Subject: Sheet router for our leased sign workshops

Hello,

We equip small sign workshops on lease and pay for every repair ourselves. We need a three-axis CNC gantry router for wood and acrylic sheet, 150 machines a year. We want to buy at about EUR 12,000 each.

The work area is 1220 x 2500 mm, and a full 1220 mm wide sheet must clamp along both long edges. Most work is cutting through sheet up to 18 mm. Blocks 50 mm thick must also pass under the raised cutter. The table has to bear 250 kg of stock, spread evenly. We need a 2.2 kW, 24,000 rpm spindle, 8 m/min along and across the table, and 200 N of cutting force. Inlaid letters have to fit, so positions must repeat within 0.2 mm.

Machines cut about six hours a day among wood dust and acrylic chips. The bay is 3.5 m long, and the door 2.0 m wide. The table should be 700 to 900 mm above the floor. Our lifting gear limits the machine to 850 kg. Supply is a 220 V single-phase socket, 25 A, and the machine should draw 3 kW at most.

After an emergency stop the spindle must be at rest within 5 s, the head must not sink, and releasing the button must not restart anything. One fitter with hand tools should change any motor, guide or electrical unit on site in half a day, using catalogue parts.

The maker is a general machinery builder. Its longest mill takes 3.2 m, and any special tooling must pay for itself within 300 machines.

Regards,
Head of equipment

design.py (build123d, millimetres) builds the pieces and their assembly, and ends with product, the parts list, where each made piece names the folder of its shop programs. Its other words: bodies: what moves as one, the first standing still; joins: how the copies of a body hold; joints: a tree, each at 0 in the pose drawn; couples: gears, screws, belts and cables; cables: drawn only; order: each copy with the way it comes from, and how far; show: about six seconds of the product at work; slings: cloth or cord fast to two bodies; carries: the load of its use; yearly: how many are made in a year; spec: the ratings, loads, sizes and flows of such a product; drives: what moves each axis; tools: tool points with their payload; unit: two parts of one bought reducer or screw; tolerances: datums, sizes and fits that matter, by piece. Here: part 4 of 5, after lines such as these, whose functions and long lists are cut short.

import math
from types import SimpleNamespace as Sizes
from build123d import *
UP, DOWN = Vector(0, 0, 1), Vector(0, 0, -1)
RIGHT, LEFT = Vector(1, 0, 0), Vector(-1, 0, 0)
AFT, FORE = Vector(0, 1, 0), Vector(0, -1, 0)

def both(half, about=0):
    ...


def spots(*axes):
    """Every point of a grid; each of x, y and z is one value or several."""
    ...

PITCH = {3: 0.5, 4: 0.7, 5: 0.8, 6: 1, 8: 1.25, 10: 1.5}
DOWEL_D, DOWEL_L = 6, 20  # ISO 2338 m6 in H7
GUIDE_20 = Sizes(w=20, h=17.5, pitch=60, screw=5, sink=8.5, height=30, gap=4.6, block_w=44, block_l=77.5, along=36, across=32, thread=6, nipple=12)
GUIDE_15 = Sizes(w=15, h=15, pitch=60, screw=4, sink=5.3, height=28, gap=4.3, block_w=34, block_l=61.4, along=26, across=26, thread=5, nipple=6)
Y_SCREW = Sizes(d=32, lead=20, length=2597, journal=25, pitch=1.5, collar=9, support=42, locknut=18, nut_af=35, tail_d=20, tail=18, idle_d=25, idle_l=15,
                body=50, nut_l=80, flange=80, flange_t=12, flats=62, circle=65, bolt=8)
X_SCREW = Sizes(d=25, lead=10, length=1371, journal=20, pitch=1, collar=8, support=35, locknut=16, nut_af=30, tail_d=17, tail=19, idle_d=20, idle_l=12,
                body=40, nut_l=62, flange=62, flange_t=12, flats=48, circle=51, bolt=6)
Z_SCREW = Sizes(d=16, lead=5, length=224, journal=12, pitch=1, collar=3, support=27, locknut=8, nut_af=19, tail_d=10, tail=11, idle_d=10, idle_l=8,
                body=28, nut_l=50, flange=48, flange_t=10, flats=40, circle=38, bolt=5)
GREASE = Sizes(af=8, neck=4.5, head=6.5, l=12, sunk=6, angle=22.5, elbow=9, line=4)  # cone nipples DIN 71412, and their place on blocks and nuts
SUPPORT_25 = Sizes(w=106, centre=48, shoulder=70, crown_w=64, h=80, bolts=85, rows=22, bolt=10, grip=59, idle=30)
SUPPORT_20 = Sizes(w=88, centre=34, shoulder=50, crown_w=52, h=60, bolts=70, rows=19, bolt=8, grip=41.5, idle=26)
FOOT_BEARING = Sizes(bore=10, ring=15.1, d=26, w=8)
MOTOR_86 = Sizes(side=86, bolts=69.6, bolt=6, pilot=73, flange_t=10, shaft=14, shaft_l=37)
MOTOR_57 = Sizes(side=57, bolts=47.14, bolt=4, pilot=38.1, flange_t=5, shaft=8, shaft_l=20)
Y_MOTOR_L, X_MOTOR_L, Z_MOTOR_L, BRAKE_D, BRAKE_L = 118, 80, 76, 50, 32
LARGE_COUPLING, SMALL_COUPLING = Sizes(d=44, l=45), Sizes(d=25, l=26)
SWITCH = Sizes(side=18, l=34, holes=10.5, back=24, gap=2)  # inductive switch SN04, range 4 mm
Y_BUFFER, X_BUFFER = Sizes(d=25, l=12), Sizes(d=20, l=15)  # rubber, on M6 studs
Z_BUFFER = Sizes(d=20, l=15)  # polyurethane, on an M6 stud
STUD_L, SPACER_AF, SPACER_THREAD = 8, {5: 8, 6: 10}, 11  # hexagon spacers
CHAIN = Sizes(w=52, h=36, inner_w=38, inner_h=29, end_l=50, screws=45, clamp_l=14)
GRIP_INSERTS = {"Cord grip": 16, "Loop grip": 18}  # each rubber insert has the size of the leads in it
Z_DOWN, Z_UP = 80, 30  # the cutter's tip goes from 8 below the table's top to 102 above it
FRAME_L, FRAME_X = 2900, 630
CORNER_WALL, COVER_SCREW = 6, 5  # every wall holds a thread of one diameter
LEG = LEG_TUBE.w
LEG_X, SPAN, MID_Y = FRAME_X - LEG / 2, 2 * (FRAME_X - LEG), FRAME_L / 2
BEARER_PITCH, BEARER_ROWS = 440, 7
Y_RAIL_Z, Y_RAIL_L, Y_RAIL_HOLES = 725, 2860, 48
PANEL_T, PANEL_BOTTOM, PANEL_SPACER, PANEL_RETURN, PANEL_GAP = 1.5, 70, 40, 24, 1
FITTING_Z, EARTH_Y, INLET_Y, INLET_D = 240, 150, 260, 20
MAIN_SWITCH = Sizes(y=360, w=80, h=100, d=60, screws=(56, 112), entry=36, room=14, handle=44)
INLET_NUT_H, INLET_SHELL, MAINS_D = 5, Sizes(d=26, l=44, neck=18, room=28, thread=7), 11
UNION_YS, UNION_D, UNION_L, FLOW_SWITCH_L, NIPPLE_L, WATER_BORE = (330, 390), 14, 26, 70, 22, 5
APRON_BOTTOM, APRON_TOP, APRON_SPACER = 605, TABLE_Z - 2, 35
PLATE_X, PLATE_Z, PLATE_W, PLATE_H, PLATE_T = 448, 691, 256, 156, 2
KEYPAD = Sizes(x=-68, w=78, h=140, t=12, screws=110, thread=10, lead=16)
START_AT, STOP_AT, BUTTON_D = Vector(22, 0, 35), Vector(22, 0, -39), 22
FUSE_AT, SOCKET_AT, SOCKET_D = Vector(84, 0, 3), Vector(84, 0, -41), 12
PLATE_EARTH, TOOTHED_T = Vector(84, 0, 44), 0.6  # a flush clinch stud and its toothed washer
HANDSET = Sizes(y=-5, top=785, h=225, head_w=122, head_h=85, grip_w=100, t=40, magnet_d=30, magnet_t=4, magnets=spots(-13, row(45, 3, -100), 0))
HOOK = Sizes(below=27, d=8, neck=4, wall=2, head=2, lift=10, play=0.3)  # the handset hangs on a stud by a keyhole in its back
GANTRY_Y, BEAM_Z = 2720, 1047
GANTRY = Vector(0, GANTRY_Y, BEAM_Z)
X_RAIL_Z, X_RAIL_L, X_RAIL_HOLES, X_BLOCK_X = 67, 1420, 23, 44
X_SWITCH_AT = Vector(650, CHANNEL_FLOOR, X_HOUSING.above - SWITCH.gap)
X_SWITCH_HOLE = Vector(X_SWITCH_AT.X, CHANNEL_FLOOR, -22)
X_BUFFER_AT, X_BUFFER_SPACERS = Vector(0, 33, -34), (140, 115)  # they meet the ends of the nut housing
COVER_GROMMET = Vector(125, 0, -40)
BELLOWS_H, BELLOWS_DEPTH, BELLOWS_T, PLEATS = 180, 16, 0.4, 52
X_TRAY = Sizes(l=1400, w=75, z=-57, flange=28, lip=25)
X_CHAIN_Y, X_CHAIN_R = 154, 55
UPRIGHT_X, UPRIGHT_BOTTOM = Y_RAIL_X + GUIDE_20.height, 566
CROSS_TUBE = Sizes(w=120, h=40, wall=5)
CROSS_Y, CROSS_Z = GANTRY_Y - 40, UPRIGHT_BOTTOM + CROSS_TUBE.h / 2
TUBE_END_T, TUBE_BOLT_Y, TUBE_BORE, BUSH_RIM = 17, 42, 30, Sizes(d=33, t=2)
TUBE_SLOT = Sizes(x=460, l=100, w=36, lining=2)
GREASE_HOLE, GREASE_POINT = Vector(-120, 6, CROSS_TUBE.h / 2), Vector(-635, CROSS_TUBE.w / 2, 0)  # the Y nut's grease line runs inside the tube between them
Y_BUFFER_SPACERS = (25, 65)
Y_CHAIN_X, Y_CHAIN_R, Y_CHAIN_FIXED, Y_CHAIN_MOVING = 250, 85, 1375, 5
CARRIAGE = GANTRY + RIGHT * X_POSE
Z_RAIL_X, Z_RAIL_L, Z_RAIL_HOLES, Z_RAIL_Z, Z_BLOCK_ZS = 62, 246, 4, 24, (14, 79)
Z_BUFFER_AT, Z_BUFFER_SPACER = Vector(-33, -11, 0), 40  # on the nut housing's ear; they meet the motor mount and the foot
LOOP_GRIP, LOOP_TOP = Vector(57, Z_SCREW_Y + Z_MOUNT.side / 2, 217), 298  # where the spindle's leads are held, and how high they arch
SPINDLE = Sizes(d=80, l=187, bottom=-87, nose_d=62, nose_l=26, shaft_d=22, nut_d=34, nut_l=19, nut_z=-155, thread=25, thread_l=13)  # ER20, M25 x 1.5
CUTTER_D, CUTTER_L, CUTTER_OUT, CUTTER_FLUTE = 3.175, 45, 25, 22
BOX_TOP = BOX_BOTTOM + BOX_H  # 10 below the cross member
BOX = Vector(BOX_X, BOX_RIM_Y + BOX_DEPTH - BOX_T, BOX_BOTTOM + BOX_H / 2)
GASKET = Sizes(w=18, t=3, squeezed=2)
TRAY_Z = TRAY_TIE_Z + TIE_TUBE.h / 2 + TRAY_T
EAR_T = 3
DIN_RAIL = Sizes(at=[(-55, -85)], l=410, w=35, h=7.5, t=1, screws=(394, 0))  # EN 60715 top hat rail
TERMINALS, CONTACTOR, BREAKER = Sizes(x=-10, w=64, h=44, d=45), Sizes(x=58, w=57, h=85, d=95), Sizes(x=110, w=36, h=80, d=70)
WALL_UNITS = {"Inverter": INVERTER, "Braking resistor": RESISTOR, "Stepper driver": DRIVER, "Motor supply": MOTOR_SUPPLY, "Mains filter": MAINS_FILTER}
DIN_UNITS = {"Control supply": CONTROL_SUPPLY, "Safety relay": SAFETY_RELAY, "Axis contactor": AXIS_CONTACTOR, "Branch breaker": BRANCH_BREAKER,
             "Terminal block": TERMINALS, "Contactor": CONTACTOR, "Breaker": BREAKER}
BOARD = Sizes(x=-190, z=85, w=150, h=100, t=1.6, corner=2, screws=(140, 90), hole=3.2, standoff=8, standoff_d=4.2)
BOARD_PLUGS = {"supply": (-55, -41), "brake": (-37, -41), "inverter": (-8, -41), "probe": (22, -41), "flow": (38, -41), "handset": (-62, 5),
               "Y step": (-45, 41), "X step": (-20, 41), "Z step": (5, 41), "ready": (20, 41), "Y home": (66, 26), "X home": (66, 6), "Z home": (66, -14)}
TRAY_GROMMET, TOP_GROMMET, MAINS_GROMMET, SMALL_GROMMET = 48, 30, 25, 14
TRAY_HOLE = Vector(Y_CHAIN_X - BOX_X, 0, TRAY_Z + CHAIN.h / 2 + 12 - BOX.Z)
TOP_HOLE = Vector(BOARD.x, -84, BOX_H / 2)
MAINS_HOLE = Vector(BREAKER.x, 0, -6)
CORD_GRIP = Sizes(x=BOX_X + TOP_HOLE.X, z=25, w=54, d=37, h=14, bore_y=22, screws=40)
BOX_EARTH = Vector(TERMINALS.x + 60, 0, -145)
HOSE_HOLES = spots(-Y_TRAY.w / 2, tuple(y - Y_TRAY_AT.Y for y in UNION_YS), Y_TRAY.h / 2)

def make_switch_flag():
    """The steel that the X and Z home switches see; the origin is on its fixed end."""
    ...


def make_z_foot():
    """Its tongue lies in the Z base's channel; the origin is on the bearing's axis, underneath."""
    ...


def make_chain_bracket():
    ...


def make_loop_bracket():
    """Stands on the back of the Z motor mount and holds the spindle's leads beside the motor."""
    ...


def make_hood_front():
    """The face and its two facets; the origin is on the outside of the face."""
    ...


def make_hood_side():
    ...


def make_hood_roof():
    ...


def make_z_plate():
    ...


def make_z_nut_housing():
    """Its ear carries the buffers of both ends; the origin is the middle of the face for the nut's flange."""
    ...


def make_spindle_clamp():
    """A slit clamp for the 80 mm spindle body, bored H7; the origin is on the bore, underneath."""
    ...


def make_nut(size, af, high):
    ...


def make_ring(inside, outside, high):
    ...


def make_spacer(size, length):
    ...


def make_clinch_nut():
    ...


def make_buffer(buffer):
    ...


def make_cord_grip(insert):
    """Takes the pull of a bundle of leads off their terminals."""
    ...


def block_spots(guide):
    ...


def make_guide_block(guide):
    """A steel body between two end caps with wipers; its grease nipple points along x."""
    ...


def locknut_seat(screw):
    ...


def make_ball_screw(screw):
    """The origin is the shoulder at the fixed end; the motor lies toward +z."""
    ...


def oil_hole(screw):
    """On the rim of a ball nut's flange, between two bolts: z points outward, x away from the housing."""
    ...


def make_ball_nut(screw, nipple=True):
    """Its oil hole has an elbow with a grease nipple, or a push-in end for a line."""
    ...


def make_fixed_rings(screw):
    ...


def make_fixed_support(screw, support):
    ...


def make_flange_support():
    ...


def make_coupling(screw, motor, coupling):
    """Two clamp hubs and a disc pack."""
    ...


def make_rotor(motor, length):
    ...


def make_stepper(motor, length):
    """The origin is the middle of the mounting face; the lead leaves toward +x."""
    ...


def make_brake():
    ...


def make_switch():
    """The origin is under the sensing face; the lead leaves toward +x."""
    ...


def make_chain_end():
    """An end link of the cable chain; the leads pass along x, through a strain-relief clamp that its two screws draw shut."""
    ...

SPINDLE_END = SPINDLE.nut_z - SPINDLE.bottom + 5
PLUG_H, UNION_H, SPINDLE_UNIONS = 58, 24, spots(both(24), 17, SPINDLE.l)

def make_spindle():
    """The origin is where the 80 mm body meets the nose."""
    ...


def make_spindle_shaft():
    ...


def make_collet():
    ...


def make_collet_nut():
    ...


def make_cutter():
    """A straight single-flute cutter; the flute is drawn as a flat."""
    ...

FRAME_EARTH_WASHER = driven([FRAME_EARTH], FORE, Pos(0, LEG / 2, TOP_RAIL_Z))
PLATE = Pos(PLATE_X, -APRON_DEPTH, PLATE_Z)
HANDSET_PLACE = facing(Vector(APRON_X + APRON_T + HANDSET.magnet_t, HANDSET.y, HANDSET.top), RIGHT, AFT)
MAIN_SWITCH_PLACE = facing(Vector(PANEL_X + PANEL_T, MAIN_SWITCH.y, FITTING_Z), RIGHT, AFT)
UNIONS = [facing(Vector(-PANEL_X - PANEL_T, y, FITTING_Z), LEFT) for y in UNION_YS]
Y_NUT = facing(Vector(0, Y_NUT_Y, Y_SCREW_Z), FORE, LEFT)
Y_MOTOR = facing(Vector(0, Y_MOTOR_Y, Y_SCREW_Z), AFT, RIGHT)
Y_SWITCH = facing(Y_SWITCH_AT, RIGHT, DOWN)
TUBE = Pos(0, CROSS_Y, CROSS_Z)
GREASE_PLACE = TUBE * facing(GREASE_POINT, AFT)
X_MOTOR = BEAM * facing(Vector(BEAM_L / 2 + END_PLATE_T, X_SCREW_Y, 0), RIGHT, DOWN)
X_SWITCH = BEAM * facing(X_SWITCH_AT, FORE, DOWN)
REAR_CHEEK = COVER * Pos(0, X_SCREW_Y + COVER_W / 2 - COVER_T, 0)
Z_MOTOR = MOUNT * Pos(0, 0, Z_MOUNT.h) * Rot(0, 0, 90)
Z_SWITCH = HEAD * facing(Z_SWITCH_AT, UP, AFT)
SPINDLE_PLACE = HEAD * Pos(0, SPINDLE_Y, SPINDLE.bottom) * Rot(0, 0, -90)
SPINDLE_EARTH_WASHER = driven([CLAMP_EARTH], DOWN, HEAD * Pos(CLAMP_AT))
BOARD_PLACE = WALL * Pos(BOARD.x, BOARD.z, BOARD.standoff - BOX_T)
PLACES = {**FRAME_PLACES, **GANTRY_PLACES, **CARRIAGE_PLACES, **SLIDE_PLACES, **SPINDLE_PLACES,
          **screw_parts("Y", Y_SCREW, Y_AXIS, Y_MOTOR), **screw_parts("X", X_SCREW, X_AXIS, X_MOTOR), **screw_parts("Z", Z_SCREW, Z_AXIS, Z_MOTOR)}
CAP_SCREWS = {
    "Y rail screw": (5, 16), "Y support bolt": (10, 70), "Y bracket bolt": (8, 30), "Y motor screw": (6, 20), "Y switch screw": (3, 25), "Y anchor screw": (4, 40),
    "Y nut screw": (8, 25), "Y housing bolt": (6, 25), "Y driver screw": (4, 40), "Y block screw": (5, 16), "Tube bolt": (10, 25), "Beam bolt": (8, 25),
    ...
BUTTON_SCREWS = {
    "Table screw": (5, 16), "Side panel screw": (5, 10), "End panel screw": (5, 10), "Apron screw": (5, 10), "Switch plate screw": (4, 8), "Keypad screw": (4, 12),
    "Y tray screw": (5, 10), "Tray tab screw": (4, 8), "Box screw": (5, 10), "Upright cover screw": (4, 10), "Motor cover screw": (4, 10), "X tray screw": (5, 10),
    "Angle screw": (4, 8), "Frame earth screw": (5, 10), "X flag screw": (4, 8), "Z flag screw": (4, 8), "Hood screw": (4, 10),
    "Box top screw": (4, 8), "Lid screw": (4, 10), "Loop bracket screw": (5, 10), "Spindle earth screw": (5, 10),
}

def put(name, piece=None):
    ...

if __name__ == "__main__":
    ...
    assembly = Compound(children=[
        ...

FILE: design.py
        *put("Z brake", make_brake()),  # Z brake
        *put("Z foot", make_z_foot()),  # Z foot
        *put("Z idle bearing", make_ring(FOOT_BEARING.ring + 0.1, FOOT_BEARING.d, FOOT_BEARING.w)),  # Z idle bearing
        *put("Z foot screw"),  # Z foot screw
        *put("Z switch", make_switch()),  # Z switch
        *put("Z switch screw"),  # Z switch screw
        *put("Loop bracket", make_loop_bracket()),  # Loop bracket
        *put("Loop bracket screw"),  # Loop bracket screw
        *put("Loop grip", make_cord_grip(GRIP_INSERTS["Loop grip"])),  # Loop grip
        *put("Loop grip screw"),  # Loop grip screw
        *put("Loop grip nut", make_clinch_nut()),  # Loop grip nut
        *put("Chain bracket", make_chain_bracket()),  # Chain bracket
        *put("Chain bracket screw"),  # Chain bracket screw
        *put("X chain driver", make_chain_end()),  # X chain driver
        *put("X driver screw"),  # X driver screw
        *put("X driver nut", make_clinch_nut()),  # X driver nut
        *put("Hood front", make_hood_front()),  # Hood front
        *put("Hood side", make_hood_side()),  # Hood side
        *put("Hood roof", make_hood_roof()),  # Hood roof
        *put("Hood screw"),  # Hood screw
        *put("Z block", make_guide_block(GUIDE_15)),  # Z block
        *put("Z nut", make_ball_nut(Z_SCREW)),  # Z nut
        *put("Z nut screw"),  # Z nut screw
        *put("Z nut housing", make_z_nut_housing()),  # Z nut housing
        *put("Z buffer spacer", make_spacer(6, Z_BUFFER_SPACER)),  # Z buffer spacer
        *put("Z buffer", make_buffer(Z_BUFFER)),  # Z buffer
        *put("Z plate", make_z_plate()),  # Z plate
        *put("Z block screw"),  # Z block screw
        *put("Z housing bolt"),  # Z housing bolt
        *put("Z switch flag", make_switch_flag()),  # Z switch flag
        *put("Z flag screw"),  # Z flag screw
        *put("Spindle clamp", make_spindle_clamp()),  # Spindle clamp
        *put("Clamp bolt"),  # Clamp bolt
        *put("Pinch screw"),  # Pinch screw
        *put("Spindle earth washer", make_ring(5.3, 10, TOOTHED_T)),  # Spindle earth washer
        *put("Spindle earth screw"),  # Spindle earth screw
        *put("Spindle", make_spindle()),  # Spindle
        *put("Spindle shaft", make_spindle_shaft()),  # Spindle shaft
        *put("Collet", make_collet()),  # Collet
        *put("Collet nut", make_collet_nut()),  # Collet nut
        *put("Cutter", make_cutter()),  # Cutter
        *put("Y screw", make_ball_screw(Y_SCREW)),  # Y screw
        *put("Y fixed support", make_fixed_support(Y_SCREW, SUPPORT_25)),  # Y fixed support
        *put("Y fixed rings", make_fixed_rings(Y_SCREW)),  # Y fixed rings
        *put("Y locknut", make_nut(Y_SCREW.journal, Y_SCREW.nut_af, Y_SCREW.locknut)),  # Y locknut
        *put("Y idle ring", make_ring(Y_SCREW.idle_d, 1.4 * Y_SCREW.idle_d, Y_SCREW.idle_l)),  # Y idle ring
        *put("Y coupling", make_coupling(Y_SCREW, MOTOR_86, LARGE_COUPLING)),  # Y coupling
        *put("Y motor", make_stepper(MOTOR_86, Y_MOTOR_L)),  # Y motor
        *put("Y rotor", make_rotor(MOTOR_86, Y_MOTOR_L)),  # Y rotor
        *put("X screw", make_ball_screw(X_SCREW)),  # X screw
        *put("X fixed support", make_fixed_support(X_SCREW, SUPPORT_20)),  # X fixed support
        *put("X fixed rings", make_fixed_rings(X_SCREW)),  # X fixed rings
        *put("X locknut", make_nut(X_SCREW.journal, X_SCREW.nut_af, X_SCREW.locknut)),  # X locknut
        *put("X idle ring", make_ring(X_SCREW.idle_d, 1.4 * X_SCREW.idle_d, X_SCREW.idle_l)),  # X idle ring
        *put("X coupling", make_coupling(X_SCREW, MOTOR_86, LARGE_COUPLING)),  # X coupling
        *put("X motor", make_stepper(MOTOR_86, X_MOTOR_L)),  # X motor
        *put("X rotor", make_rotor(MOTOR_86, X_MOTOR_L)),  # X rotor
        *put("Z screw", make_ball_screw(Z_SCREW)),  # Z screw
        *put("Z fixed support", make_flange_support()),  # Z fixed support
        *put("Z fixed rings", make_fixed_rings(Z_SCREW)),  # Z fixed rings
        *put("Z locknut", make_nut(Z_SCREW.journal, Z_SCREW.nut_af, Z_SCREW.locknut)),  # Z locknut
        *put("Z idle ring", make_ring(FOOT_BEARING.bore, FOOT_BEARING.ring, FOOT_BEARING.w)),  # Z idle ring
        *put("Z coupling", make_coupling(Z_SCREW, MOTOR_57, SMALL_COUPLING)),  # Z coupling
        *put("Z motor", make_stepper(MOTOR_57, Z_MOTOR_L)),  # Z motor
        *put("Z rotor", make_rotor(MOTOR_57, Z_MOTOR_L)),  # Z rotor
    ])


# ================================================================ Pieces
DARK, BLACK, GREY, PURPLE = "#30322f paint", "#272926 paint", "#b6bab1 paint", "#5e2c48 paint"
ANODISED, BRIGHT = "#e3e6d9 anodised aluminium", "anodised aluminium"
STEEL, SHEET, GALVANISED, SHIM_STOCK = "mild steel S235", "steel DC01", "galvanised steel DX51D", "stainless steel 304"
PLATE_ALLOY, PROFILE_ALLOY, CAST_ALLOY = "aluminium 6061-T6", "aluminium 6063-T6", "aluminium A356"


def made(material, finish, *names):
    return {name: {"folder": name.lower().replace(" ", "_"), "material": material, "finish": finish} for name in names}


def bought(what, material, finish, grams=None, threads=()):
    return {"bought": what, "material": material, "finish": finish, **({"grams": grams} if grams else {}), **({"threads": list(threads)} if threads else {})}


def thread(male, d, pitch, z0, z1, at=Vector()):
    return {"male": male, "d": d, "pitch": pitch, "from": [at.X, at.Y, z0], "to": [at.X, at.Y, z1]}


def spacer(size, length):
    threads = [thread(True, size, PITCH[size], 0, -STUD_L), thread(False, size, PITCH[size], length, length - SPACER_THREAD)]
    return bought(f"hexagon spacer M{size} x {length}, male and female", "steel", "zinc steel", threads=threads)


def buffer(size, grams, kind="rubber", material="rubber"):
    return bought(f"{kind} buffer {size.d} x {size.l} with M6 stud", material, "black rubber", grams, [thread(True, 6, 1, 0, -STUD_L)])


def toothed(size, finish):
    return bought(f"toothed lock washer DIN 6798 M{size}", "spring steel", finish)


def panel_device(what, material, finish, grams, d, pitch):
    return bought(what, material, finish, grams, [thread(True, d, pitch, 0, -14)])


def panel_nut(d, pitch, high):
    return bought(f"panel nut M{d} x {pitch}", "brass", "nickel", threads=[thread(False, d, pitch, 0, high)])


def axis_pieces(name, guide, guide_name, screw, screw_name, supports, motor_name, motor_grams):
    """The bought parts of one axis."""
    seat_z = locknut_seat(screw)
    block_threads = [thread(False, guide.screw, PITCH[guide.screw], guide.height, guide.height - guide.thread, spot) for spot in block_spots(guide)]
    return {
        f"{name} rail": bought(guide_name, "hardened steel", "steel"),
        f"{name} block": bought(guide_name, "hardened steel", "steel", threads=block_threads),
        f"{name} screw": bought(screw_name, "hardened steel", "steel", threads=[thread(True, screw.journal, screw.pitch, seat_z + screw.locknut, seat_z - 2)]),
        f"{name} nut": bought(screw_name, "hardened steel", "steel"),
        f"{name} fixed support": bought(f"fixed support {supports[0]} with paired angular-contact bearings", "steel", "blackened steel"),
        f"{name} fixed rings": bought(f"fixed support {supports[0]} with paired angular-contact bearings", "hardened steel", "steel"),
        f"{name} locknut": bought(f"bearing locknut M{screw.journal} x {screw.pitch}", "steel", "blackened steel", threads=[thread(False, screw.journal, screw.pitch, 0, screw.locknut)]),
        f"{name} idle ring": bought(supports[1], "hardened steel", "steel"),
        f"{name} idle " + ("bearing" if name == "Z" else "support"): bought(supports[1], "steel", "blackened steel"),
        f"{name} coupling": bought(f"disc coupling with clamp hubs, {screw.tail_d} mm bore", "aluminium", "aluminium"),
        f"{name} motor": bought(motor_name, "steel", "black paint", motor_grams[0]),
        f"{name} rotor": bought(motor_name, "steel", "steel", motor_grams[1]),
        f"{name} switch": bought("inductive proximity switch SN04 24 V", "ABS", "#2f62b0 plastic", 20),
    }


Z_MOTOR_NAME = "stepper motor NEMA 23, 2 N m, 3 A, with 24 V power-off brake"
SPINDLE_NAME = "water-cooled spindle motor 80 mm, 220 V 2200 W, 24000 rpm, ER20"
HANDSET_NAME, KEYPAD_NAME = "DSP handset controller 5 V", "inverter remote keypad"
DOWEL = {"bought": f"ISO2338 {DOWEL_D}x{DOWEL_L}"}
CLINCH_NUTS = {"Unit nut": "Control box", "Fan nut": "Control box", "Tray tab nut": "Control box", "Box top nut": "Control box", "Lid nut": "Control box",
               "Switch plate nut": "Front apron", "Y anchor nut": "Y front tray", "X anchor nut": "X tray", "X driver nut": "Chain bracket", "Loop grip nut": "Loop bracket",
               "Main switch nut": "Inlet panel"}

PIECES = {
    **made(STEEL, DARK, "Foot", "Corner leg", "Middle leg", "Top rail", "Side tie", "Cross member", "Cross tie", "Bed beam", "End beam", "Bearer", "Rail pad", "Drive pad",
           "Idle pad", "Table pad", "Cross tube", "Tube end", "Nut pad"),
    **made(PROFILE_ALLOY, ANODISED, "Plank", "Left edge strip", "Right edge strip", "Beam"),
    **made(SHEET, BLACK, "Side panel", "Inlet panel", "Water panel", "End panel"),
    **made(SHEET, "black paint", "Switch plate", "Bellows strip", "Bellows angle"),
    **made(SHEET, GREY, "Front apron", "Rear apron", "Apron end", "Rear apron end", "Upright cover", "Motor cover", "Front cheek", "Rear cheek"),
    **made(SHEET, PURPLE, "Hood front", "Hood side", "Hood roof"),
    **made(GALVANISED, "zinc steel", "Control box", "Box lid", "Box bracket", "Y front tray", "Y rear tray", "X tray", "Chain bracket", "Loop bracket"),
    **{f"{place} shim": made(SHIM_STOCK, "stainless steel", "Shim")["Shim"] for place in ("Support", "Housing", "Tube")},
    **{f"{axis} switch flag": made(GALVANISED, "zinc steel", "Switch flag")["Switch flag"] for axis in "XZ"},
    **made(PLATE_ALLOY, GREY, "Beam seat"),
    **made(CAST_ALLOY, GREY, "Right upright", "Left upright"),
    **made(PLATE_ALLOY, BRIGHT, "Y motor bracket", "Y nut housing", "Motor end plate", "Idle end plate", "Saddle", "X nut housing", "Z base", "Z motor mount", "Z foot", "Z plate",
           "Z nut housing", "Spindle clamp"),
    **made("FR4", "green", "Interface board"),
    **{name: {"bought": "ISO4762 M%dx%d" % size} for name, size in CAP_SCREWS.items()},
    **{name: {"bought": "ISO7380 M%dx%d" % size} for name, size in BUTTON_SCREWS.items()},
    **{name: {"bought": "ISO7380 M%dx%d" % BUTTON_SCREWS[name], "finish": "blackened steel"} for name in ("Side panel screw", "End panel screw")},
    "Switch plate screw": {"bought": "ISO7380 M%dx%d" % BUTTON_SCREWS["Switch plate screw"], "finish": "zinc steel"},
    "Y rail screw": {"bought": "ISO4762 M%dx%d" % CAP_SCREWS["Y rail screw"], "finish": "zinc steel"},
    **axis_pieces("Y", GUIDE_20, f"linear guide HGR20 x {Y_RAIL_L} with two HGH20CA", Y_SCREW, "ball screw 32 x 20 with flanged nut", ("BK25", "floating support BF25 with bearing 6205"),
                  "stepper motor NEMA 34, 8.5 N m, 6 A", (2700, 1300)),
    **axis_pieces("X", GUIDE_20, f"linear guide HGR20 x {X_RAIL_L} with two HGH20CA", X_SCREW, "ball screw 25 x 10 with flanged nut", ("BK20", "floating support BF20 with bearing 6004"),
                  "stepper motor NEMA 34, 4.5 N m, 4.2 A", (1600, 750)),
    **axis_pieces("Z", GUIDE_15, f"linear guide HGR15 x {Z_RAIL_L} with two HGH15CA", Z_SCREW, "ball screw 16 x 5 with flanged nut", ("FK12", "BEARING 6000"), Z_MOTOR_NAME, (780, 290)),
    "Z brake": bought(Z_MOTOR_NAME, "steel", "blackened steel", 320),
    "Spindle": bought(SPINDLE_NAME, "stainless steel", "stainless steel", 3750),
    "Spindle shaft": bought(SPINDLE_NAME, "steel", "blackened steel", 1750, [thread(True, SPINDLE.thread, 1.5, SPINDLE_END, SPINDLE_END + SPINDLE.thread_l + 1)]),
    "Collet": bought("spring collet ER20, 3.175 mm", "spring steel", "steel"),
    "Collet nut": bought("collet nut ER20, M25 x 1.5", "steel", "blackened steel", threads=[thread(False, SPINDLE.thread, 1.5, SPINDLE.nut_l - 5, -1)]),
    "Cutter": bought(f"straight single-flute carbide cutter {CUTTER_D} mm, {CUTTER_FLUTE} mm flute", "hardened steel", "steel"),
    **{name: DOWEL for name in ("Seat dowel", "Beam dowel", "Saddle dowel", "Z mount dowel")},
    "Panel spacer": spacer(COVER_SCREW, PANEL_SPACER), "Apron spacer": spacer(COVER_SCREW, APRON_SPACER),
    "Short buffer spacer": spacer(6, Y_BUFFER_SPACERS[0]), "Long buffer spacer": spacer(6, Y_BUFFER_SPACERS[1]),
    "Right buffer spacer": spacer(6, X_BUFFER_SPACERS[0]), "Left buffer spacer": spacer(6, X_BUFFER_SPACERS[1]),
    "Y buffer": buffer(Y_BUFFER, 14), "X buffer": buffer(X_BUFFER, 11), "Z buffer": buffer(Z_BUFFER, 11, "polyurethane", "TPU"), "Z buffer spacer": spacer(6, Z_BUFFER_SPACER),
    "Grease point": bought(f"bulkhead grease nipple M8 with push-in end for {GREASE.line} mm line", "brass", "nickel", threads=[thread(True, 8, PITCH[8], 0, -STUD_L)]),
    **{name: {"bought": "CLINCH M4"} for name in CLINCH_NUTS},
    **{f"{side} bellows": bought(f"pleated way cover {BELLOWS_H} x {BELLOWS_DEPTH}, {PLEATS} pleats, {side.lower()}", "fabric", "black fabric") for side in ("Left", "Right")},
    **{name: bought(f"cable chain end link {CHAIN.inner_h} x {CHAIN.inner_w} with strain relief", "PA6", "black plastic")
       for name in ("Y chain anchor", "Y chain driver", "X chain anchor", "X chain driver")},
    **{name: bought(f"grommet {hole}", "rubber", "black rubber") for name, hole in
       (("Tray grommet", TRAY_GROMMET), ("Top grommet", TOP_GROMMET), ("Mains grommet", MAINS_GROMMET), ("Cheek grommet", SMALL_GROMMET),
        ("Beam grommet", SMALL_GROMMET), ("Hose grommet", SMALL_GROMMET), ("Grease grommet", SMALL_GROMMET),
        ("Switch grommet", TOP_GROMMET))},
    "Slot grommet": bought(f"oval grommet {TUBE_SLOT.l} x {TUBE_SLOT.w}", "rubber", "black rubber"),
    "Tube bush": bought(f"push-in cable bush {TUBE_BORE} x {TUBE_END_T}", "PA6", "black plastic"),
    "Keypad bezel": bought("holder for the inverter's remote keypad", "ABS", "black plastic"),
    "Keypad": bought(KEYPAD_NAME, "ABS", "#cfd0c2 plastic", 90, [thread(False, 4, 0.7, 0, KEYPAD.thread, spot) for spot in spots(0, both(KEYPAD.screws / 2), 0)]),
    "Keypad display": bought(KEYPAD_NAME, "acrylic", "#5a2026 plastic"),
    "Handset": bought(HANDSET_NAME, "ABS", "#c9c9a6 plastic", 420),
    "Handset display": bought(HANDSET_NAME, "acrylic", "#2c2624 plastic"),
    "Handset keys": bought(HANDSET_NAME, "PC", "#4a3a36 plastic"),
    "Handset magnet": {"bought": f"MAGNET {HANDSET.magnet_d}x{HANDSET.magnet_t}"},
    "Handset stud": bought(f"weld stud {HOOK.d} mm with keyhole head", "steel", GREY),
    "Start button": panel_device("push button 22 mm, 24 V 3 A, normally open", "PA6", "green plastic", 30, BUTTON_D, 1),
    "Stop button": panel_device("emergency stop button 22 mm, latching, 24 V 3 A, two normally closed contacts", "PA6", "red plastic", 50, BUTTON_D, 1),
    "Fuse holder": panel_device("fuse holder 5 x 20 with fuse 24 V 2 A", "PA6", "#8d8d85 plastic", 8, SOCKET_D, 1),
    "Probe socket": panel_device("socket GX12, 2 poles, for the touch plate", "brass", "nickel", 10, SOCKET_D, 1),
    "Mains inlet": panel_device("mains inlet socket WS20, 3 poles, 250 V 25 A", "brass", "nickel", 60, INLET_D, 1.5),
    "Inlet shell": bought(f"back shell for socket WS20, with gland for {MAINS_D} mm cable", "PA6 V0", "black plastic", threads=[thread(False, INLET_D, 1.5, 0, INLET_SHELL.thread)]),
    "Main switch": bought(f"enclosed main switch 250 V 25 A, 2 poles and earth terminal, lockable at off, with two glands for {MAINS_D} mm cable in its back", "ABS V0", "grey plastic", 300),
    "Water union": panel_device("bulkhead union with push-in end for 8 mm hose", "brass", "brass", 30, UNION_D, 1.5),
    "Flow switch": panel_device("bulkhead flow switch 24 V, 1.5 l/min, with push-in end for 8 mm hose", "brass", "brass", 60, UNION_D, 1.5),
    "Button nut": panel_nut(BUTTON_D, 1, 5), "Socket nut": panel_nut(SOCKET_D, 1, 3), "Inlet nut": panel_nut(INLET_D, 1.5, INLET_NUT_H), "Union nut": panel_nut(UNION_D, 1.5, 4),
    "Earth stud": {"bought": "ISO4017 M6x16", "finish": "brass"}, "Earth nut": {"bought": "ISO4032 M6"},
    "Plate stud": {"bought": "STUD M4x12", "finish": "black paint"}, "Plate nut": {"bought": "ISO4032 M4"},
    "Earth washer": toothed(6, "zinc steel"), "Frame earth washer": toothed(5, "zinc steel"), "Plate washer": toothed(4, "zinc steel"), "Box earth washer": toothed(4, "zinc steel"),
    "Spindle earth washer": toothed(5, "zinc steel"),
    **{name: toothed(COVER_SCREW, "blackened steel") for name in ("Side panel washer", "End panel washer", "Apron washer")},
    **{name: bought(f"cable clamp {insert} with rubber insert", "PA6", "black plastic") for name, insert in GRIP_INSERTS.items()},
    "Inverter": bought("frequency inverter 220 V 2200 W, 10 A, 400 Hz, with brake chopper", "ABS V0", "#55585c plastic", 1800),
    "Braking resistor": bought("braking resistor 100 ohm 100 W", "aluminium", "aluminium", 150),
    "Stepper driver": bought("stepper driver 80 V 7.2 A with ready contact", "aluminium", "black paint", 620),
    "Motor supply": bought("power supply 220 V to 60 V 600 W", "aluminium", "aluminium", 1200),
    "Control supply": bought("power supply 220 V to 24 V 75 W for DIN rail", "ABS V0", "#2b7f86 plastic", 510),
    "Mains filter": bought("mains filter 250 V 30 A", "steel", "nickel", 260),
    "Contactor": bought("contactor 25 A with 24 V coil and mirror contact", "PA6 V0", "#d8d8d0 plastic", 530),
    "Axis contactor": bought("contactor 12 A with 24 V coil and mirror contact", "PA6 V0", "#d8d8d0 plastic", 480),
    "Safety relay": bought("emergency stop relay 24 V, monitored start, two instant and two delayed contacts", "PA6 V0", "#e0c020 plastic", 200),
    "Branch breaker": bought("circuit breaker, 2 poles, C10", "PA6 V0", "white plastic", 220),
    "Breaker": bought("circuit breaker, 2 poles, C25", "PA6 V0", "white plastic", 220),
    "Terminal block": bought("terminal blocks 4 mm2 with earth terminals", "PA6 V0", "grey plastic", 130),
    "DIN rail": bought(f"DIN rail 35 x 7.5 x {DIN_RAIL.l}", "steel", "zinc steel"),
    "Fan": bought("filter fan 120 mm, 24 V 5 W", "PBT", "black plastic", 260),
    "Exit filter": bought("exit filter 120 mm with mat", "PBT", "black plastic", 90),
    "Lid gasket": bought(f"self-adhesive EPDM foam strip {GASKET.w} x {GASKET.t}", "foam", "black rubber"),
    "Standoff": {"bought": f"STANDOFF M3x{BOARD.standoff}"},
}


def copies(*names):
    return [f"{name}-{k + 1}" for name in names for k in range(len(PLACES[name]))]


def part(name, k, of=2):
    """One of several equal shares of a piece's copies: right then left, or front then rear."""
    every = copies(name)
    return every[k * len(every) // of:(k + 1) * len(every) // of]


def joined(kind, name, other, numbers=None):
    """Each copy of a piece with the first copy of another, or with the ones that are numbered for it."""
    return [[copy, f"{other}-{n}", kind] for copy, ns in zip(copies(name), numbers or [1] * len(PLACES[name])) for n in (ns if isinstance(ns, tuple) else (ns,))]


# ================================================================ Joins: MIG fillet welds on the tubes, TIG and dressed on the covers
JOINS = [
    *joined("weld", "Corner leg", "Foot", (1, 4, 6, 3)), *joined("weld", "Middle leg", "Foot", (2, 5)),
    *joined("weld", "Top rail", "Corner leg", ((1, 4), (2, 3))), *joined("weld", "Top rail", "Middle leg", (1, 2)),
    *joined("weld", "Side tie", "Corner leg", (1, 2, 4, 3)), *joined("weld", "Side tie", "Middle leg", (1, 2, 1, 2)),
    *joined("weld", "Cross member", "Corner leg", ((1, 2), (3, 4))), *joined("weld", "Middle leg", "Cross member", (3, 3)),
    *joined("weld", "Cross tie", "Corner leg", ((1, 2), (), (3, 4))), *joined("weld", "Middle leg", "Cross tie", (2, 2)),
    *joined("weld", "Bed beam", "Corner leg", ((1, 4), (2, 3))),
    *joined("weld", "End beam", "Bed beam", [(1, 2)] * 2), *joined("weld", "Bearer", "Bed beam", [(1, 2)] * (BEARER_ROWS - 2)),
    *joined("weld", "Rail pad", "Bed beam", (1, 1, 2, 2)), *joined("weld", "Idle pad", "End beam"), *joined("weld", "Drive pad", "End beam", (2,)),
    *joined("weld", "End beam", "Table pad", (1, BEARER_ROWS)), *joined("weld", "Bearer", "Table pad", range(2, BEARER_ROWS)),
    *joined("weld", "Tube end", "Cross tube"), *joined("weld", "Nut pad", "Cross tube"),
    *joined("weld", "Apron end", "Front apron"), *joined("weld", "Rear apron end", "Rear apron"), *joined("weld", "Handset stud", "Apron end"),
    *joined("weld", "Front cheek", "Motor cover"), *joined("weld", "Rear cheek", "Motor cover"),
    *joined("weld", "Hood side", "Hood roof"), *joined("weld", "Hood side", "Hood front"), *joined("weld", "Hood front", "Hood roof"),
    *[join for axis in "YXZ" for join in joined("clamp", f"{axis} coupling", f"{axis} screw") + joined("clamp", f"{axis} coupling", f"{axis} rotor")
      + joined("press", f"{axis} idle ring", f"{axis} screw")],
    *[join for name, sheet in CLINCH_NUTS.items() for join in joined("press", name, sheet)],
    *joined("press", "Standoff", "Control box"), *joined("press", "Plate stud", "Switch plate"), *joined("press", "Tube bush", "Tube end"),
    # The dowels are m6 in H7, a transition fit that is tapped home; each stands on a floor or is shut in
    *joined("press", "Z mount dowel", "Z motor mount"), *joined("press", "Saddle dowel", "Saddle"),
    *joined("press", "Right upright", "Seat dowel", ((1, 2),)), *joined("press", "Left upright", "Seat dowel", ((3, 4),)), *joined("press", "Beam dowel", "Beam seat"),
    *joined("clamp", "Spindle", "Spindle clamp"),
    *joined("clamp", "Cutter", "Collet"),  # no cross screw: the nut draws the collet into the shaft's cone, which closes it
    *joined("glue", "Lid gasket", "Box lid"),
    # The bellows hang on self-adhesive hook-and-loop tape, and pull off by hand
    *[join for name, n in (("Right bellows", 1), ("Left bellows", 2)) for frame in ("Bellows strip", "Bellows angle") for join in joined("glue", name, frame, (n,))],
    *[join for name in DIN_UNITS for join in joined("snap", name, "DIN rail")],
    *[join for name in ("Tray grommet", "Top grommet", "Mains grommet") for join in joined("snap", name, "Control box")], *joined("snap", "Cheek grommet", "Rear cheek"),
    *joined("snap", "Beam grommet", "Beam"), *joined("snap", "Hose grommet", "Y front tray"), *joined("snap", "Switch grommet", "Inlet panel"),
    *joined("snap", "Slot grommet", "Cross tube"), *joined("snap", "Grease grommet", "Cross tube"),
    *joined("magnet", "Handset magnet", "Apron end"), *joined("glue", "Handset magnet", "Handset"),
    *joined("glue", "Handset display", "Handset"), *joined("glue", "Handset keys", "Handset"), *joined("glue", "Keypad display", "Keypad"),
]


# ================================================================ Order of assembly
def step(what, way=None, travel=80):
    """Pieces by name, single copies or a group, and the way that they come from."""
    names = [what] if isinstance(what, str) else what
    every = [copy for name in names for copy in (copies(name) if name in PLACES else [name])]
    return {"put": every} if way is None else {"put": every, "from": list(way), "travel": travel}


def from_sides(*names, travel=80, ways=(RIGHT, LEFT)):
    return [step([copy for name in names for copy in part(name, k)], way, travel) for k, way in enumerate(ways)]


def by_path(what, *moves):
    """The way in, as straight moves from the piece's place outward."""
    return {**step(what), "path": [list(move) for move in moves]}


def rail_steps(axis, guide, ways, *slides):
    """The rails with their blocks, then the screws that lie free; the blocks are slid aside for the others."""
    steps = []
    for k, way in enumerate(ways):
        blocks, waiting = part(f"{axis} block", k), dict(zip(copies(f"{axis} rail screw"), PLACES[f"{axis} rail screw"]))
        steps.append(step(part(f"{axis} rail", k) + blocks, way))
        for slide in (Vector(), *slides):
            free = [screw for screw in part(f"{axis} rail screw", k) if screw in waiting
                    and all((waiting[screw].position - place.position - slide).length > guide.block_l / 2 + guide.nipple + 2 * guide.screw for place in PLACES[f"{axis} block"])]
            steps.append({**step(free, way), **({"aside": {runner: list(slide) for runner in blocks}} if slide.length else {})})
            waiting = {screw: place for screw, place in waiting.items() if screw not in free}
    return steps


def group(name, *steps):
    return {"group": name, "steps": list(steps)}


def screw_unit(name, screw, way, *fittings):
    """A ball screw with its nut housing, both supports and the coupling; way points to the motor."""
    return group(f"{name} screw unit", step([f"{name} screw", f"{name} nut"]), step(f"{name} nut housing", FORE if name == "Y" else RIGHT, screw.length + 100),
                 step(f"{name} nut screw", AFT if name == "Y" else LEFT, 30), step([f"{name} fixed support", f"{name} fixed rings"], way, 120), step(f"{name} locknut", way, 60),
                 step([f"{name} idle support", f"{name} idle ring"], -way, 40), step(f"{name} coupling", way, 40), *fittings)


ORDER = [
    step("Foot"), step(["Corner leg", "Middle leg"], UP), step("Side tie", UP, 600), step("Cross tie", UP, 600), step("Cross member", UP, 250), step("Top rail", UP, 200),
    step("Bed beam", UP), *from_sides("Rail pad"), step(["End beam", "Bearer"], UP), step("Table pad", UP), step(["Drive pad", "Idle pad"], DOWN, 40),
    *rail_steps("Y", GUIDE_20, (RIGHT, LEFT), FORE * 300),
    step("Short buffer spacer", AFT, 200), step("Long buffer spacer", FORE, 200), *from_sides("Y buffer", travel=200, ways=(AFT, FORE)),
    screw_unit("Y", Y_SCREW, AFT), step("@Y screw unit", FORE, FRAME_L), step(copies("Y support bolt")[:4], DOWN),
    *from_sides("Support shim", travel=40, ways=(LEFT, RIGHT)), by_path(copies("Y support bolt")[4:], DOWN * 83, AFT * 200),
    step("Y motor bracket", AFT, 120), step("Y bracket bolt", DOWN, 40), step(["Y motor", "Y rotor"], AFT, 120), step("Y motor screw", AFT, 130),
    group("cross tube", step("Cross tube"), *from_sides("Tube end"), step("Nut pad", UP), step("Housing shim", UP, 20)),
    by_path("@cross tube", DOWN * 8, RIGHT * (2 * UPRIGHT_X + 20)), step("Y housing bolt", UP, 40),
    step("Tube bush", RIGHT, 40), step("Slot grommet", DOWN, 20), step("Grease grommet", UP, 20), step("Grease point", AFT, 30),
    step("Right upright", RIGHT), step("Left upright", LEFT), *from_sides("Y block screw"), step("Tube shim", DOWN, 50), *from_sides("Tube bolt"),
    step("Beam seat", UP), step("Seat bolt", UP), step(["Seat dowel", "Beam dowel"], UP),
    step("Y switch", RIGHT, 40), step("Y switch screw", RIGHT, 40),
    group("beam", step("Beam"), *rail_steps("X", GUIDE_20, (FORE, FORE), LEFT * 300), step("X switch", FORE, 120), step("X switch screw", FORE, 120),
          step("Beam grommet", AFT, 20), screw_unit("X", X_SCREW, RIGHT, step("X switch flag", UP), step("X flag screw", UP)),
          step("@X screw unit", FORE, 120), step("X support bolt", FORE, 120),
          group("motor end", step("Motor end plate"), step("Right buffer spacer", LEFT), step("X buffer-1", LEFT)), step("@motor end", RIGHT, 200),
          group("idle end", step("Idle end plate"), step("Left buffer spacer", RIGHT), step("X buffer-2", RIGHT)), step("@idle end", LEFT, 200),
          *from_sides("End plate screw"), step(["X motor", "X rotor"], RIGHT), step("X motor screw", RIGHT, 100), group("X tray", step("X tray"), step("X anchor nut", DOWN, 20)),
          step("@X tray", AFT), step("X tray screw", AFT),
          step("X chain anchor", UP), step("X anchor screw", UP)),
    step("@beam", UP), by_path("Beam bolt", DOWN * 30, FORE * 250),
    step("Saddle", FORE), step(["X block screw", "X housing bolt", "Saddle dowel"], FORE),
    step("Bellows strip", FORE), *from_sides("Strip screw"), step("Bellows angle", FORE), step("Angle screw", FORE), step(["Left bellows", "Right bellows"], FORE),
    step("Z base", FORE), step("Z base bolt", FORE), *rail_steps("Z", GUIDE_15, (FORE, FORE), DOWN * Z_DOWN, UP * Z_UP),

    group("Z drive", step("Z motor mount"), step(["Z fixed support", "Z fixed rings"], DOWN), step("Z support screw", DOWN),
          group("Z screw unit", step(["Z screw", "Z nut"]), step("Z nut housing", DOWN, 200), step("Z nut screw", UP, 30),
                step("Z buffer spacer", UP), *from_sides("Z buffer", ways=(UP, DOWN))), step("@Z screw unit", DOWN),
          step("Z locknut", UP), step("Z coupling", UP), step(["Z motor", "Z rotor", "Z brake"], UP), step("Z motor screw", UP, 120),
          group("Z foot", step("Z foot"), step(["Z idle bearing", "Z idle ring"], UP)), step("@Z foot", DOWN),
          step("Z switch", UP, 200), step("Z switch screw", UP, 200)),
    step("@Z drive", FORE, 120), step(["Z mount bolt", "Z mount dowel"], UP, 40), step("Z foot screw", FORE),
    step("Z plate", FORE), step(["Z block screw", "Z housing bolt"], FORE), step("Z switch flag", FORE), step("Z flag screw", FORE),
    group("spindle", step("Spindle clamp"), step(["Spindle", "Spindle shaft"], UP, 200), step("Pinch screw", RIGHT), step("Collet", DOWN, 40), step("Collet nut", DOWN, 40),
          step("Cutter", DOWN, 40), step("Spindle earth washer", UP), step("Spindle earth screw", UP)),
    step("@spindle", FORE), step("Clamp bolt", FORE, 120),
    group("loop bracket", step("Loop bracket"), step("Loop grip nut", AFT, 20), step("Loop grip", FORE), step("Loop grip screw", FORE)), step("@loop bracket", AFT, 120),
    step("Loop bracket screw", AFT),
    group("chain bracket", step("Chain bracket"), step("X driver nut", UP, 20), step("X chain driver", DOWN), step("X driver screw", DOWN)), step("@chain bracket", AFT, 200), step("Chain bracket screw", AFT, 200),
    group("Y tray", step("Y front tray"), step("Y anchor nut", DOWN, 20), step("Hose grommet", LEFT, 20), step("Y chain anchor", UP), step("Y anchor screw", UP)),
    step("@Y tray", FORE, MID_Y), step("Y rear tray", AFT, MID_Y),
    step("Y tray screw", UP, 30),
    group("control box", step("Control box"), step(["Standoff", "Unit nut"], AFT, 20), step("Tray tab nut", FORE, 200), by_path("Box top nut", DOWN * 40, FORE * 200),
          *[by_path(copies("Lid nut")[k::2], AFT * 20, way * 40, FORE * 80) for k, way in enumerate((UP, DOWN))],
          *from_sides("Fan nut", travel=20, ways=(LEFT, RIGHT)), step(["Tray grommet", "Mains grommet"], AFT, 20),
          step([*WALL_UNITS, "DIN rail", "Interface board", "Box earth washer"], FORE, 200), step(["Unit screw", "Board screw"], FORE, 200), step(list(DIN_UNITS), FORE, 200),
          step("Fan", LEFT), step("Fan screw", LEFT), step("Exit filter", RIGHT), step("Filter screw", RIGHT)),
    step("@control box", FORE, 300), by_path("Box bracket", AFT * 200, UP * 400), step("Box top screw", UP, 50),
    by_path(part("Box screw", 0), AFT * 200, UP * 400), by_path(part("Box screw", 1), UP * 30, FORE * 200), step("Tray tab screw", AFT, 20), by_path("Top grommet", UP * 110, FORE * 200),
    group("lid", step("Box lid"), step("Lid gasket", AFT, 20)), step("@lid", FORE), step("Lid screw", FORE),
    by_path(["Cord grip", "Frame earth washer"], AFT * 200, UP * 400), by_path(["Cord grip screw", "Frame earth screw"], AFT * 200, UP * 400),
    by_path("Y chain driver", DOWN * 110, AFT * 300), by_path("Y driver screw", DOWN * 110, AFT * 300),
    step("Left edge strip", UP, 40), *[step(plank, RIGHT, 30) for plank in copies("Plank")], step("Right edge strip", FORE, FRAME_L + 20), step("Table screw", UP, 30),
    *[by_path(part("Upright cover", k), way * 4, DOWN * 15, way * 80) for k, way in enumerate((RIGHT, LEFT))], *from_sides("Upright cover screw"),
    group("motor cover", step("Motor cover"), step("Front cheek", FORE), step("Rear cheek", AFT), step("Cheek grommet", AFT, 20)), step("@motor cover", RIGHT, 120),
    step("Motor cover screw", RIGHT, 200),
    group("hood", step("Hood front"), *from_sides("Hood side"), step("Hood roof", UP)), step("@hood", UP, 450), *from_sides("Hood screw"),
    *from_sides("Panel spacer", "Apron spacer"),
    group("inlet panel", step("Inlet panel"), step("Earth stud", LEFT), step("Earth washer", RIGHT), step("Earth nut", RIGHT), step("Mains inlet", RIGHT), step("Inlet nut", LEFT),
          step("Inlet shell", LEFT), step("Main switch nut", LEFT, 20), step("Switch grommet", RIGHT, 20), step("Main switch", RIGHT), step("Main switch screw", RIGHT)),
    group("water panel", step("Water panel"), step(["Water union", "Flow switch"], LEFT, 100), step("Union nut", RIGHT, 100)),
    step("@inlet panel", RIGHT), step("@water panel", LEFT, 120), *from_sides("Side panel"), *from_sides("Side panel washer"), *from_sides("Side panel screw"),
    *[move for name in ("End panel", "End panel washer", "End panel screw") for move in from_sides(name, ways=(FORE, AFT))],
    group("front apron", step("Front apron"), step("Switch plate nut", AFT), *from_sides("Apron end"), step("Handset stud", RIGHT, 20),
          group("switch plate", step("Switch plate"), step("Plate stud", FORE, 20)), step("@switch plate", FORE), step("Switch plate screw", FORE),
          step("Keypad bezel", FORE), step(["Keypad", "Keypad display"], FORE), step("Keypad screw", AFT), step(["Start button", "Stop button", "Fuse holder", "Probe socket"], FORE),
          step(["Button nut", "Socket nut", "Plate washer"], AFT), step("Plate nut", AFT)),
    group("rear apron", step("Rear apron"), *from_sides("Rear apron end", ways=(LEFT, RIGHT))),
    step("@front apron", FORE, 120), step("@rear apron", AFT, 120), *from_sides("Apron washer"), *from_sides("Apron screw"),
    group("handset", step(["Handset", "Handset display", "Handset keys"]), step("Handset magnet", LEFT, 20)), by_path("@handset", UP * HOOK.lift, RIGHT * 80),
]


# ================================================================ Cables
def cable(d, finish, *path):
    """A cable along corners (body, point) or (body, point, radius); it bends at three diameters and more."""
    corners = [(p[0], p[1], p[2] if len(p) > 2 else 3.4 * d) for p in path]
    legs = [b[1] - a[1] for a, b in zip(corners, corners[1:])]
    halves = [math.radians(a.get_angle(b)) / 2 for a, b in zip(legs, legs[1:])]
    wanted = [0, *(corner[2] * math.tan(half) for corner, half in zip(corners[1:], halves)), 0]
    share = [min(1, leg.length / (a + b + 0.5)) for leg, a, b in zip(legs, wanted, wanted[1:])]
    through = [(*corners[0][:2], legs[0])]
    for k, (body, point, _) in enumerate(corners[1:-1], 1):
        reach, before, after = wanted[k] * min(share[k - 1:k + 1]), legs[k - 1].normalized(), legs[k].normalized()
        apex = [(body, point + (after - before).normalized() * (reach * math.tan(halves[k - 1] / 2)), before + after)] if halves[k - 1] > 0.45 else []
        through += [(body, point - before * reach, before), *apex, (body, point + after * reach, after)][reach < 0.1:]
    through.append((*corners[-1][:2], legs[-1]))
    return {"d": d, "finish": finish, "through": [station(*stop) for stop in through]}


def station(body, point, way):
    return [body, [round(v, 2) for v in point], [round(v, 3) for v in way.normalized()]]


def service_loop(lead, end):
    """Carries a lead on from the loop grip in a free arch, and down to its end on the slide. The arch is the slack for the Z stroke: its top sinks 40 and rises 15,
    its bends stay over three diameters, and at the bottom of the stroke 35 or more of its length are still to spare."""
    start = Vector(*lead["through"][-1][1])
    half = Vector(end.X - start.X, end.Y - start.Y) / 2
    centre = Vector(start.X, start.Y, BEAM_Z + LOOP_TOP - half.length) + half
    turns = [(body, math.sin(math.radians(angle)), math.cos(math.radians(angle))) for body, angle in (("carriage", 0), ("carriage", 45), ("slide", 135), ("slide", 180))]
    arch = [station(body, centre + UP * (half.length * sin) - half * cos, UP * (half.length * cos) + half * sin) for body, sin, cos in turns]
    return {**lead, "through": [*lead["through"], *arch, station("slide", end, DOWN)]}


def strand(trunk, first_way, offset):
    """The corners of one lead of a bundle, at an offset from the trunk that it keeps through every bend."""
    way, out = first_way, []
    for (body, point, *radius), after in zip(trunk, trunk[1:] + [None]):
        onward = (after[1] - point).normalized() if after else way
        mitre = (way + onward).normalized()
        out.append((body, point + offset - way * (offset.dot(mitre) / way.dot(mitre)), *radius))
        offset, way = offset - mitre * (2 * offset.dot(mitre)), onward
    return out


def ring_of(pitch, axis):
    """Seven leads: one in the middle, six round it."""
    return [Vector()] + [(RIGHT * pitch).rotate(Axis((0, 0, 0), axis), 60 * k) for k in range(6)]


def frame(x, y, z, *radius):
    return ("frame", Vector(x, y, z), *radius)


def gantry(x, y, z, *radius):
    return ("gantry", GANTRY + Vector(x, y, z), *radius)


def carriage(x, y, z, *radius):
    return ("carriage", CARRIAGE + Vector(x, y, z), *radius)


def point_of(place, x=0, y=0, z=0):
    return (place * Pos(x, y, z)).position


def terminal(name, x, y, k=0):
    """A terminal on the front of a unit in the control box."""
    front = EAR_T + WALL_UNITS[name].d if name in WALL_UNITS else DIN_UNITS[name].d
    return point_of(PLACES[name][k], x, y, front)


def plug(name):
    return point_of(BOARD_PLACE, *BOARD_PLUGS[name], BOARD.t + 8)


def leave(spot, lane):
    """From a terminal out to a lane in front of the units."""
    return [("frame", spot), frame(spot.X, lane, spot.Z)]


def jumper(d, finish, a, b, lane):
    return cable(d, finish, *leave(a, lane), *leave(b, lane)[::-1])


# The way through the machine
SPINDLE_CABLE_D, BUNDLE_R, Y_LOOP, X_LOOP, HEAD_LANE_Z = 9, 38, 2712, -295, 178
Y_LOW, X_LOW = TRAY_Z + CHAIN.h / 2, X_TRAY.z + CHAIN.h / 2
Y_HIGH, X_HIGH = Y_LOW + 2 * Y_CHAIN_R, X_LOW + 2 * X_CHAIN_R
TUBE_Y, TUBE_Z, UNDER_Z, RISER_X = CROSS_Y - GANTRY_Y, CROSS_Z - BEAM_Z, Y_HIGH - BEAM_Z, UPRIGHT_X + 37
BOX_EXIT = BOX + TRAY_HOLE
Y_CHAIN_WAY = [frame(Y_CHAIN_X, Y_LOOP + Y_CHAIN_R, Y_LOW, Y_CHAIN_R), frame(Y_CHAIN_X, Y_LOOP + Y_CHAIN_R, Y_HIGH, Y_CHAIN_R)]
X_CHAIN_WAY = [gantry(X_LOOP - X_CHAIN_R, X_CHAIN_Y, X_LOW, X_CHAIN_R), gantry(X_LOOP - X_CHAIN_R, X_CHAIN_Y, X_HIGH, X_CHAIN_R)]
LOOP_LINE = LOOP_GRIP + FORE * CORD_GRIP.bore_y + Vector(1, 4.5)  # the spindle's cable lies beside the loop grip's centre, the hoses across from it
TRUNK = [
    frame(BOX_EXIT.X, 260, BOX_EXIT.Z, 200), frame(Y_CHAIN_X, 420, Y_LOW, 200), frame(Y_CHAIN_X, 700, Y_LOW), *Y_CHAIN_WAY,
    gantry(Y_CHAIN_X, TUBE_Y - 62, UNDER_Z, BUNDLE_R), gantry(Y_CHAIN_X + 70, TUBE_Y - 62, UNDER_Z, BUNDLE_R), gantry(Y_CHAIN_X + 132, TUBE_Y, UNDER_Z, BUNDLE_R),
    gantry(TUBE_SLOT.x - 30, TUBE_Y, UNDER_Z, BUNDLE_R), gantry(TUBE_SLOT.x + 25, TUBE_Y, TUBE_Z, BUNDLE_R), gantry(RISER_X, TUBE_Y, TUBE_Z, BUNDLE_R - 2),
    gantry(RISER_X, TUBE_Y, -340, BUNDLE_R), gantry(RISER_X, 188, -166, BUNDLE_R),
    gantry(RISER_X + 40, X_CHAIN_Y, X_LOW, BUNDLE_R), *X_CHAIN_WAY, carriage(63, X_CHAIN_Y, X_HIGH, BUNDLE_R - 2), carriage(63, X_CHAIN_Y, HEAD_LANE_Z, BUNDLE_R),
    carriage(LOOP_LINE.X, LOOP_LINE.Y, HEAD_LANE_Z, BUNDLE_R - 4), carriage(LOOP_LINE.X, LOOP_LINE.Y, LOOP_GRIP.Z + CORD_GRIP.h / 2),
]
AT_BEAM = 13  # the X motor's and the X switch's leads leave the trunk after so many corners
AT_HEAD = -2  # the Z motor's and the Z switch's leads leave it before its last two
# Seven leads lie round the spindle's cable, each by its diameter and angle; the bundle is 25 across, and is clamped in all four end links.
# The spindle's cable, both hoses and the earth lead go on through the loop grip, 18 across
SPINDLE_LEAD = strand(TRUNK, AFT, Vector())
Z_MOTOR_LEAD, X_MOTOR_LEAD, X_SWITCH_LEAD, FEED_HOSE, RETURN_HOSE, BOND_LEAD, Z_SWITCH_LEAD = (
    strand(TRUNK, AFT, (RIGHT * ((SPINDLE_CABLE_D + d) / 2)).rotate(Axis.Y, angle)) for d, angle in ((8, 0), (7, 58), (4, 110), (8, 165), (8, 225), (4, 273), (4, 312)))


def from_box(spot, lane, lead):
    return [*leave(spot, lane), frame(lead[0][1].X, lane, lead[0][1].Z), *lead]


def hose(union, reach, lead, fitting):
    """Polyurethane tube 8 x 6."""
    start, tray_z, lane = point_of(union, z=-reach), TRAY_Z + HOSE_HOLES[0].Z, lead[2][1].X - 14
    run = cable(8, "black rubber", ("frame", start), frame(-450, start.Y, start.Z), frame(100, start.Y, tray_z), frame(lane, start.Y, tray_z), frame(lane, start.Y + 170, tray_z), *lead[2:])
    return service_loop(run, point_of(SPINDLE_PLACE, *fitting) + UP * UNION_H)


BOX_ENTRY, APRON_WAY_Z = BOX + TOP_HOLE, 583
APRON_TRUNK = [frame(360, LEG / 2, APRON_WAY_Z, 22), frame(BOX_ENTRY.X, LEG / 2, APRON_WAY_Z, 22), frame(BOX_ENTRY.X, BOX_ENTRY.Y, APRON_WAY_Z, 22), frame(BOX_ENTRY.X, BOX_ENTRY.Y, BOX_TOP - 28)]
APRON_LEADS = [strand(APRON_TRUNK, LEFT, offset.rotate(Axis.Z, 90)) for offset in ring_of(5.5, AFT) + [(RIGHT * 10).rotate(Axis.Y, angle) for angle in (150, 210)]]


def to_terminal(lead, spot, lane):
    return [*lead, frame(spot.X, lane, BOX_TOP - 28), *leave(spot, lane)[::-1]]


def from_plate(spot, depth, drop_x, lead):
    start = point_of(PLATE, spot.X, depth - PLATE_T, spot.Z)
    return [("frame", start), frame(start.X, 2, start.Z), frame(drop_x, 2, 615), frame(drop_x, lead[0][1].Y, lead[0][1].Z)]


HANDSET_TAIL = point_of(HANDSET_PLACE, 0, -HANDSET.h, HANDSET.t / 2)
LOOP = Sizes(y=-25, bottom=142, left=420, right=668, r=118)
Y_MOTOR_TAIL = point_of(Y_MOTOR, MOTOR_86.side / 2 + 4, 0, Y_MOTOR_L - 14)
X_MOTOR_TAIL = point_of(X_MOTOR, MOTOR_86.side / 2 + 4, 0, X_MOTOR_L - 14)
Z_MOTOR_TAIL = point_of(Z_MOTOR, MOTOR_57.side / 2 + 4, 0, Z_MOTOR_L - 14)
BRAKE_TAIL = point_of(Z_MOTOR, BRAKE_D / 2, 0, Z_MOTOR_L + BRAKE_L / 2)
Y_SWITCH_TAIL, X_SWITCH_TAIL, Z_SWITCH_TAIL = (point_of(place, SWITCH.l, 0, SWITCH.side / 2) for place in (Y_SWITCH, X_SWITCH, Z_SWITCH))
CHEEK_HOLE, SPINDLE_PLUG = point_of(REAR_CHEEK, *COVER_GROMMET), point_of(SPINDLE_PLACE, z=SPINDLE.l + PLUG_H)
FLOW_TAIL = point_of(UNIONS[1], z=-50) + UP * (UNION_D / 2 - 1)
MAINS_ENTRY, EARTH_SCREW = BOX + MAINS_HOLE + LEFT * 2, BOX + BOX_EARTH + FORE * 4
BREAKER_TOP, EARTH_ENTRY = point_of(PLACES["Breaker"][0], -2, BREAKER.h / 2, BREAKER.d - 30), MAINS_ENTRY + RIGHT * 7.6
SWITCH_IN, SWITCH_OUT = (point_of(MAIN_SWITCH_PLACE, x, 0, MAIN_SWITCH.room) for x in both(6))
FRAME_EARTH_HEAD, SPINDLE_EARTH_HEAD = (point_of(washer[0], z=3) for washer in (FRAME_EARTH_WASHER, SPINDLE_EARTH_WASHER))
Y_OIL_HOLE, GREASE_ENTRY, GREASE_END = Y_NUT * oil_hole(Y_SCREW), point_of(TUBE, *GREASE_HOLE), point_of(GREASE_PLACE, z=-GREASE.l - CROSS_TUBE.wall)
Y_OIL_BEND = point_of(Y_OIL_HOLE, z=GREASE.elbow + 6)
Y_LEAD_X = Y_CHAIN_X - CHAIN.w / 2 - 4
POWER, SIGNAL, EARTH = "black rubber", "grey rubber", "#8fae2a rubber"

# Supply rails
#   220 V, 25 A, 3 x 4 mm2 (11 mm): inlet > main switch > breaker C25 > filter > terminals > contactor > inverter (2200 W, 20 A, output limited to 1800 W), and
#   terminals > branch breaker. The main switch is the isolator, and is locked at off for repairs; the inlet and its lead to the switch stay live until the plug is out.
#   220 V, 10 A, 3 x 1.5 mm2 (8 mm): branch breaker C10 > control supply, and > axis contactor > motor supply. Only the spindle's cable takes this voltage out of the box.
#   60 V, 10 A, 2 x 1 mm2, motor supply: three stepper drivers, 7.2 A peak each.
#   24 V, 3.2 A, control supply: fan; interface board, and through it the brake and the switches; through the apron's 2 A fuse the safety relay, its buttons and both coils.
#   5 V, 0.5 A, the board's converter: handset, buffer and the drivers' inputs.
# Stop circuit, all at 24 V
#   The stop button's two contacts trip the safety relay. Its instant contacts drop the axis contactor and open the ready loop; a delayed one drops the contactor 5 s later.
#   The ready loop runs from the board through that contact and the three drivers' ready contacts. When it opens, the board blocks steps, run and brake release, and tells
#   the handset: the Z brake grips, and the inverter, still fed, brakes the spindle (1.2 kJ) into its resistor in 3 s. A driver or motor supply that fails does the same.
#   The start button resets the relay, if both mirror contacts are closed, but starts nothing: the board stays blocked until the operator homes the axes from the handset.
# Loads and sensors
#   Spindle, 8 A: inverter, shielded 4 x 1.5 mm2 through both chains.        Y motor, 6 A: driver 1, 4 x 1 mm2 along the tray.
#   X motor, 4.2 A: driver 2, 4 x 1 mm2 and earth through the Y chain.       Z motor, 3 A: driver 3, 4 x 0.75 mm2 through both chains.
#   Z brake, 24 V 0.25 A: the board's brake output, then a pair in the Z motor's cable.
#   Home switches, touch plate, flow switch, inverter fault and ready loop: the board's seven optocoupler inputs.       Keypad: the inverter's keypad port.
#   Earth, 4 mm2: inlet > main switch > terminals > box, frame, stud, switch plate, inverter and spindle clamp, each on a screw of its own; panels and aprons by toothed washers to the
#   frame; the gantry and the spindle also by their cables' earth cores.
# Cooling: a chiller with a 1 bar pump and its own plug stands apart. The hoses, 14 m of 6 mm bore, lose 0.4 bar at the flow switch's 1.5 l/min; it sends 2.5 l/min round.
# Grease: every guide block and the X and Z nuts have a nipple, reached with the bellows pulled aside or the hood lifted; the Y nut's is led out to the cross tube's left end.
CABLES = [
    service_loop(cable(SPINDLE_CABLE_D, POWER, *from_box(terminal("Inverter", -20, -60), 22, SPINDLE_LEAD)), SPINDLE_PLUG),
    cable(7, POWER, *from_box(terminal("Stepper driver", 0, -20, 1), 34, X_MOTOR_LEAD[:AT_BEAM]), gantry(RISER_X + 62, 166, -75), ("gantry", CHEEK_HOLE + AFT * 45), ("gantry", CHEEK_HOLE + FORE * 25),
          ("gantry", X_MOTOR_TAIL + Vector(45, 0, -22)), ("gantry", X_MOTOR_TAIL + DOWN * 22), ("gantry", X_MOTOR_TAIL)),
    cable(8, POWER, *from_box(terminal("Stepper driver", 0, -20, 2), 44, Z_MOTOR_LEAD[:AT_HEAD - 1]), ("carriage", Vector(*tuple(Z_MOTOR_LEAD[AT_HEAD - 1][1])[:2], Z_MOTOR_TAIL.Z - 40)),
          ("carriage", Z_MOTOR_TAIL + AFT * 40), ("carriage", Z_MOTOR_TAIL)),
    cable(4, POWER, *from_box(plug("X home"), 70, X_SWITCH_LEAD[:AT_BEAM]), gantry(RISER_X + 20, 175, -30), gantry(X_SWITCH_HOLE.X, 150, X_SWITCH_HOLE.Z),
          ("gantry", X_SWITCH_TAIL + UP * (X_SWITCH_HOLE.Z - X_SWITCH_AT.Z + SWITCH.l)), ("gantry", X_SWITCH_TAIL)),
    cable(4, POWER, *from_box(plug("Z home"), 64, Z_SWITCH_LEAD[:AT_HEAD]), ("carriage", Z_SWITCH_TAIL + AFT * 70), ("carriage", Z_SWITCH_TAIL)),
    cable(4, POWER, *[("carriage", spot) for spot in (Z_MOTOR_TAIL + LEFT * 6, Z_MOTOR_TAIL + Vector(-6, 18, 0), BRAKE_TAIL + AFT * 25, BRAKE_TAIL)]),
    hose(UNIONS[0], UNION_L, FEED_HOSE, SPINDLE_UNIONS[0]), hose(UNIONS[1], FLOW_SWITCH_L, RETURN_HOSE, SPINDLE_UNIONS[1]),
    cable(GREASE.line, "white plastic", *[("gantry", spot) for spot in (
        point_of(Y_OIL_HOLE, z=GREASE.elbow), Y_OIL_BEND, Vector(GREASE_ENTRY.X, GREASE_ENTRY.Y, Y_OIL_BEND.Z), Vector(GREASE_ENTRY.X, GREASE_ENTRY.Y, CROSS_Z),
        Vector(GREASE_END.X, GREASE_ENTRY.Y, CROSS_Z), GREASE_END)]),
    cable(CHAIN.h, "black plastic", frame(Y_CHAIN_X, Y_CHAIN_FIXED + CHAIN.end_l / 2, Y_LOW), *Y_CHAIN_WAY, gantry(Y_CHAIN_X, TUBE_Y + Y_CHAIN_MOVING + CHAIN.end_l / 2, UNDER_Z)),
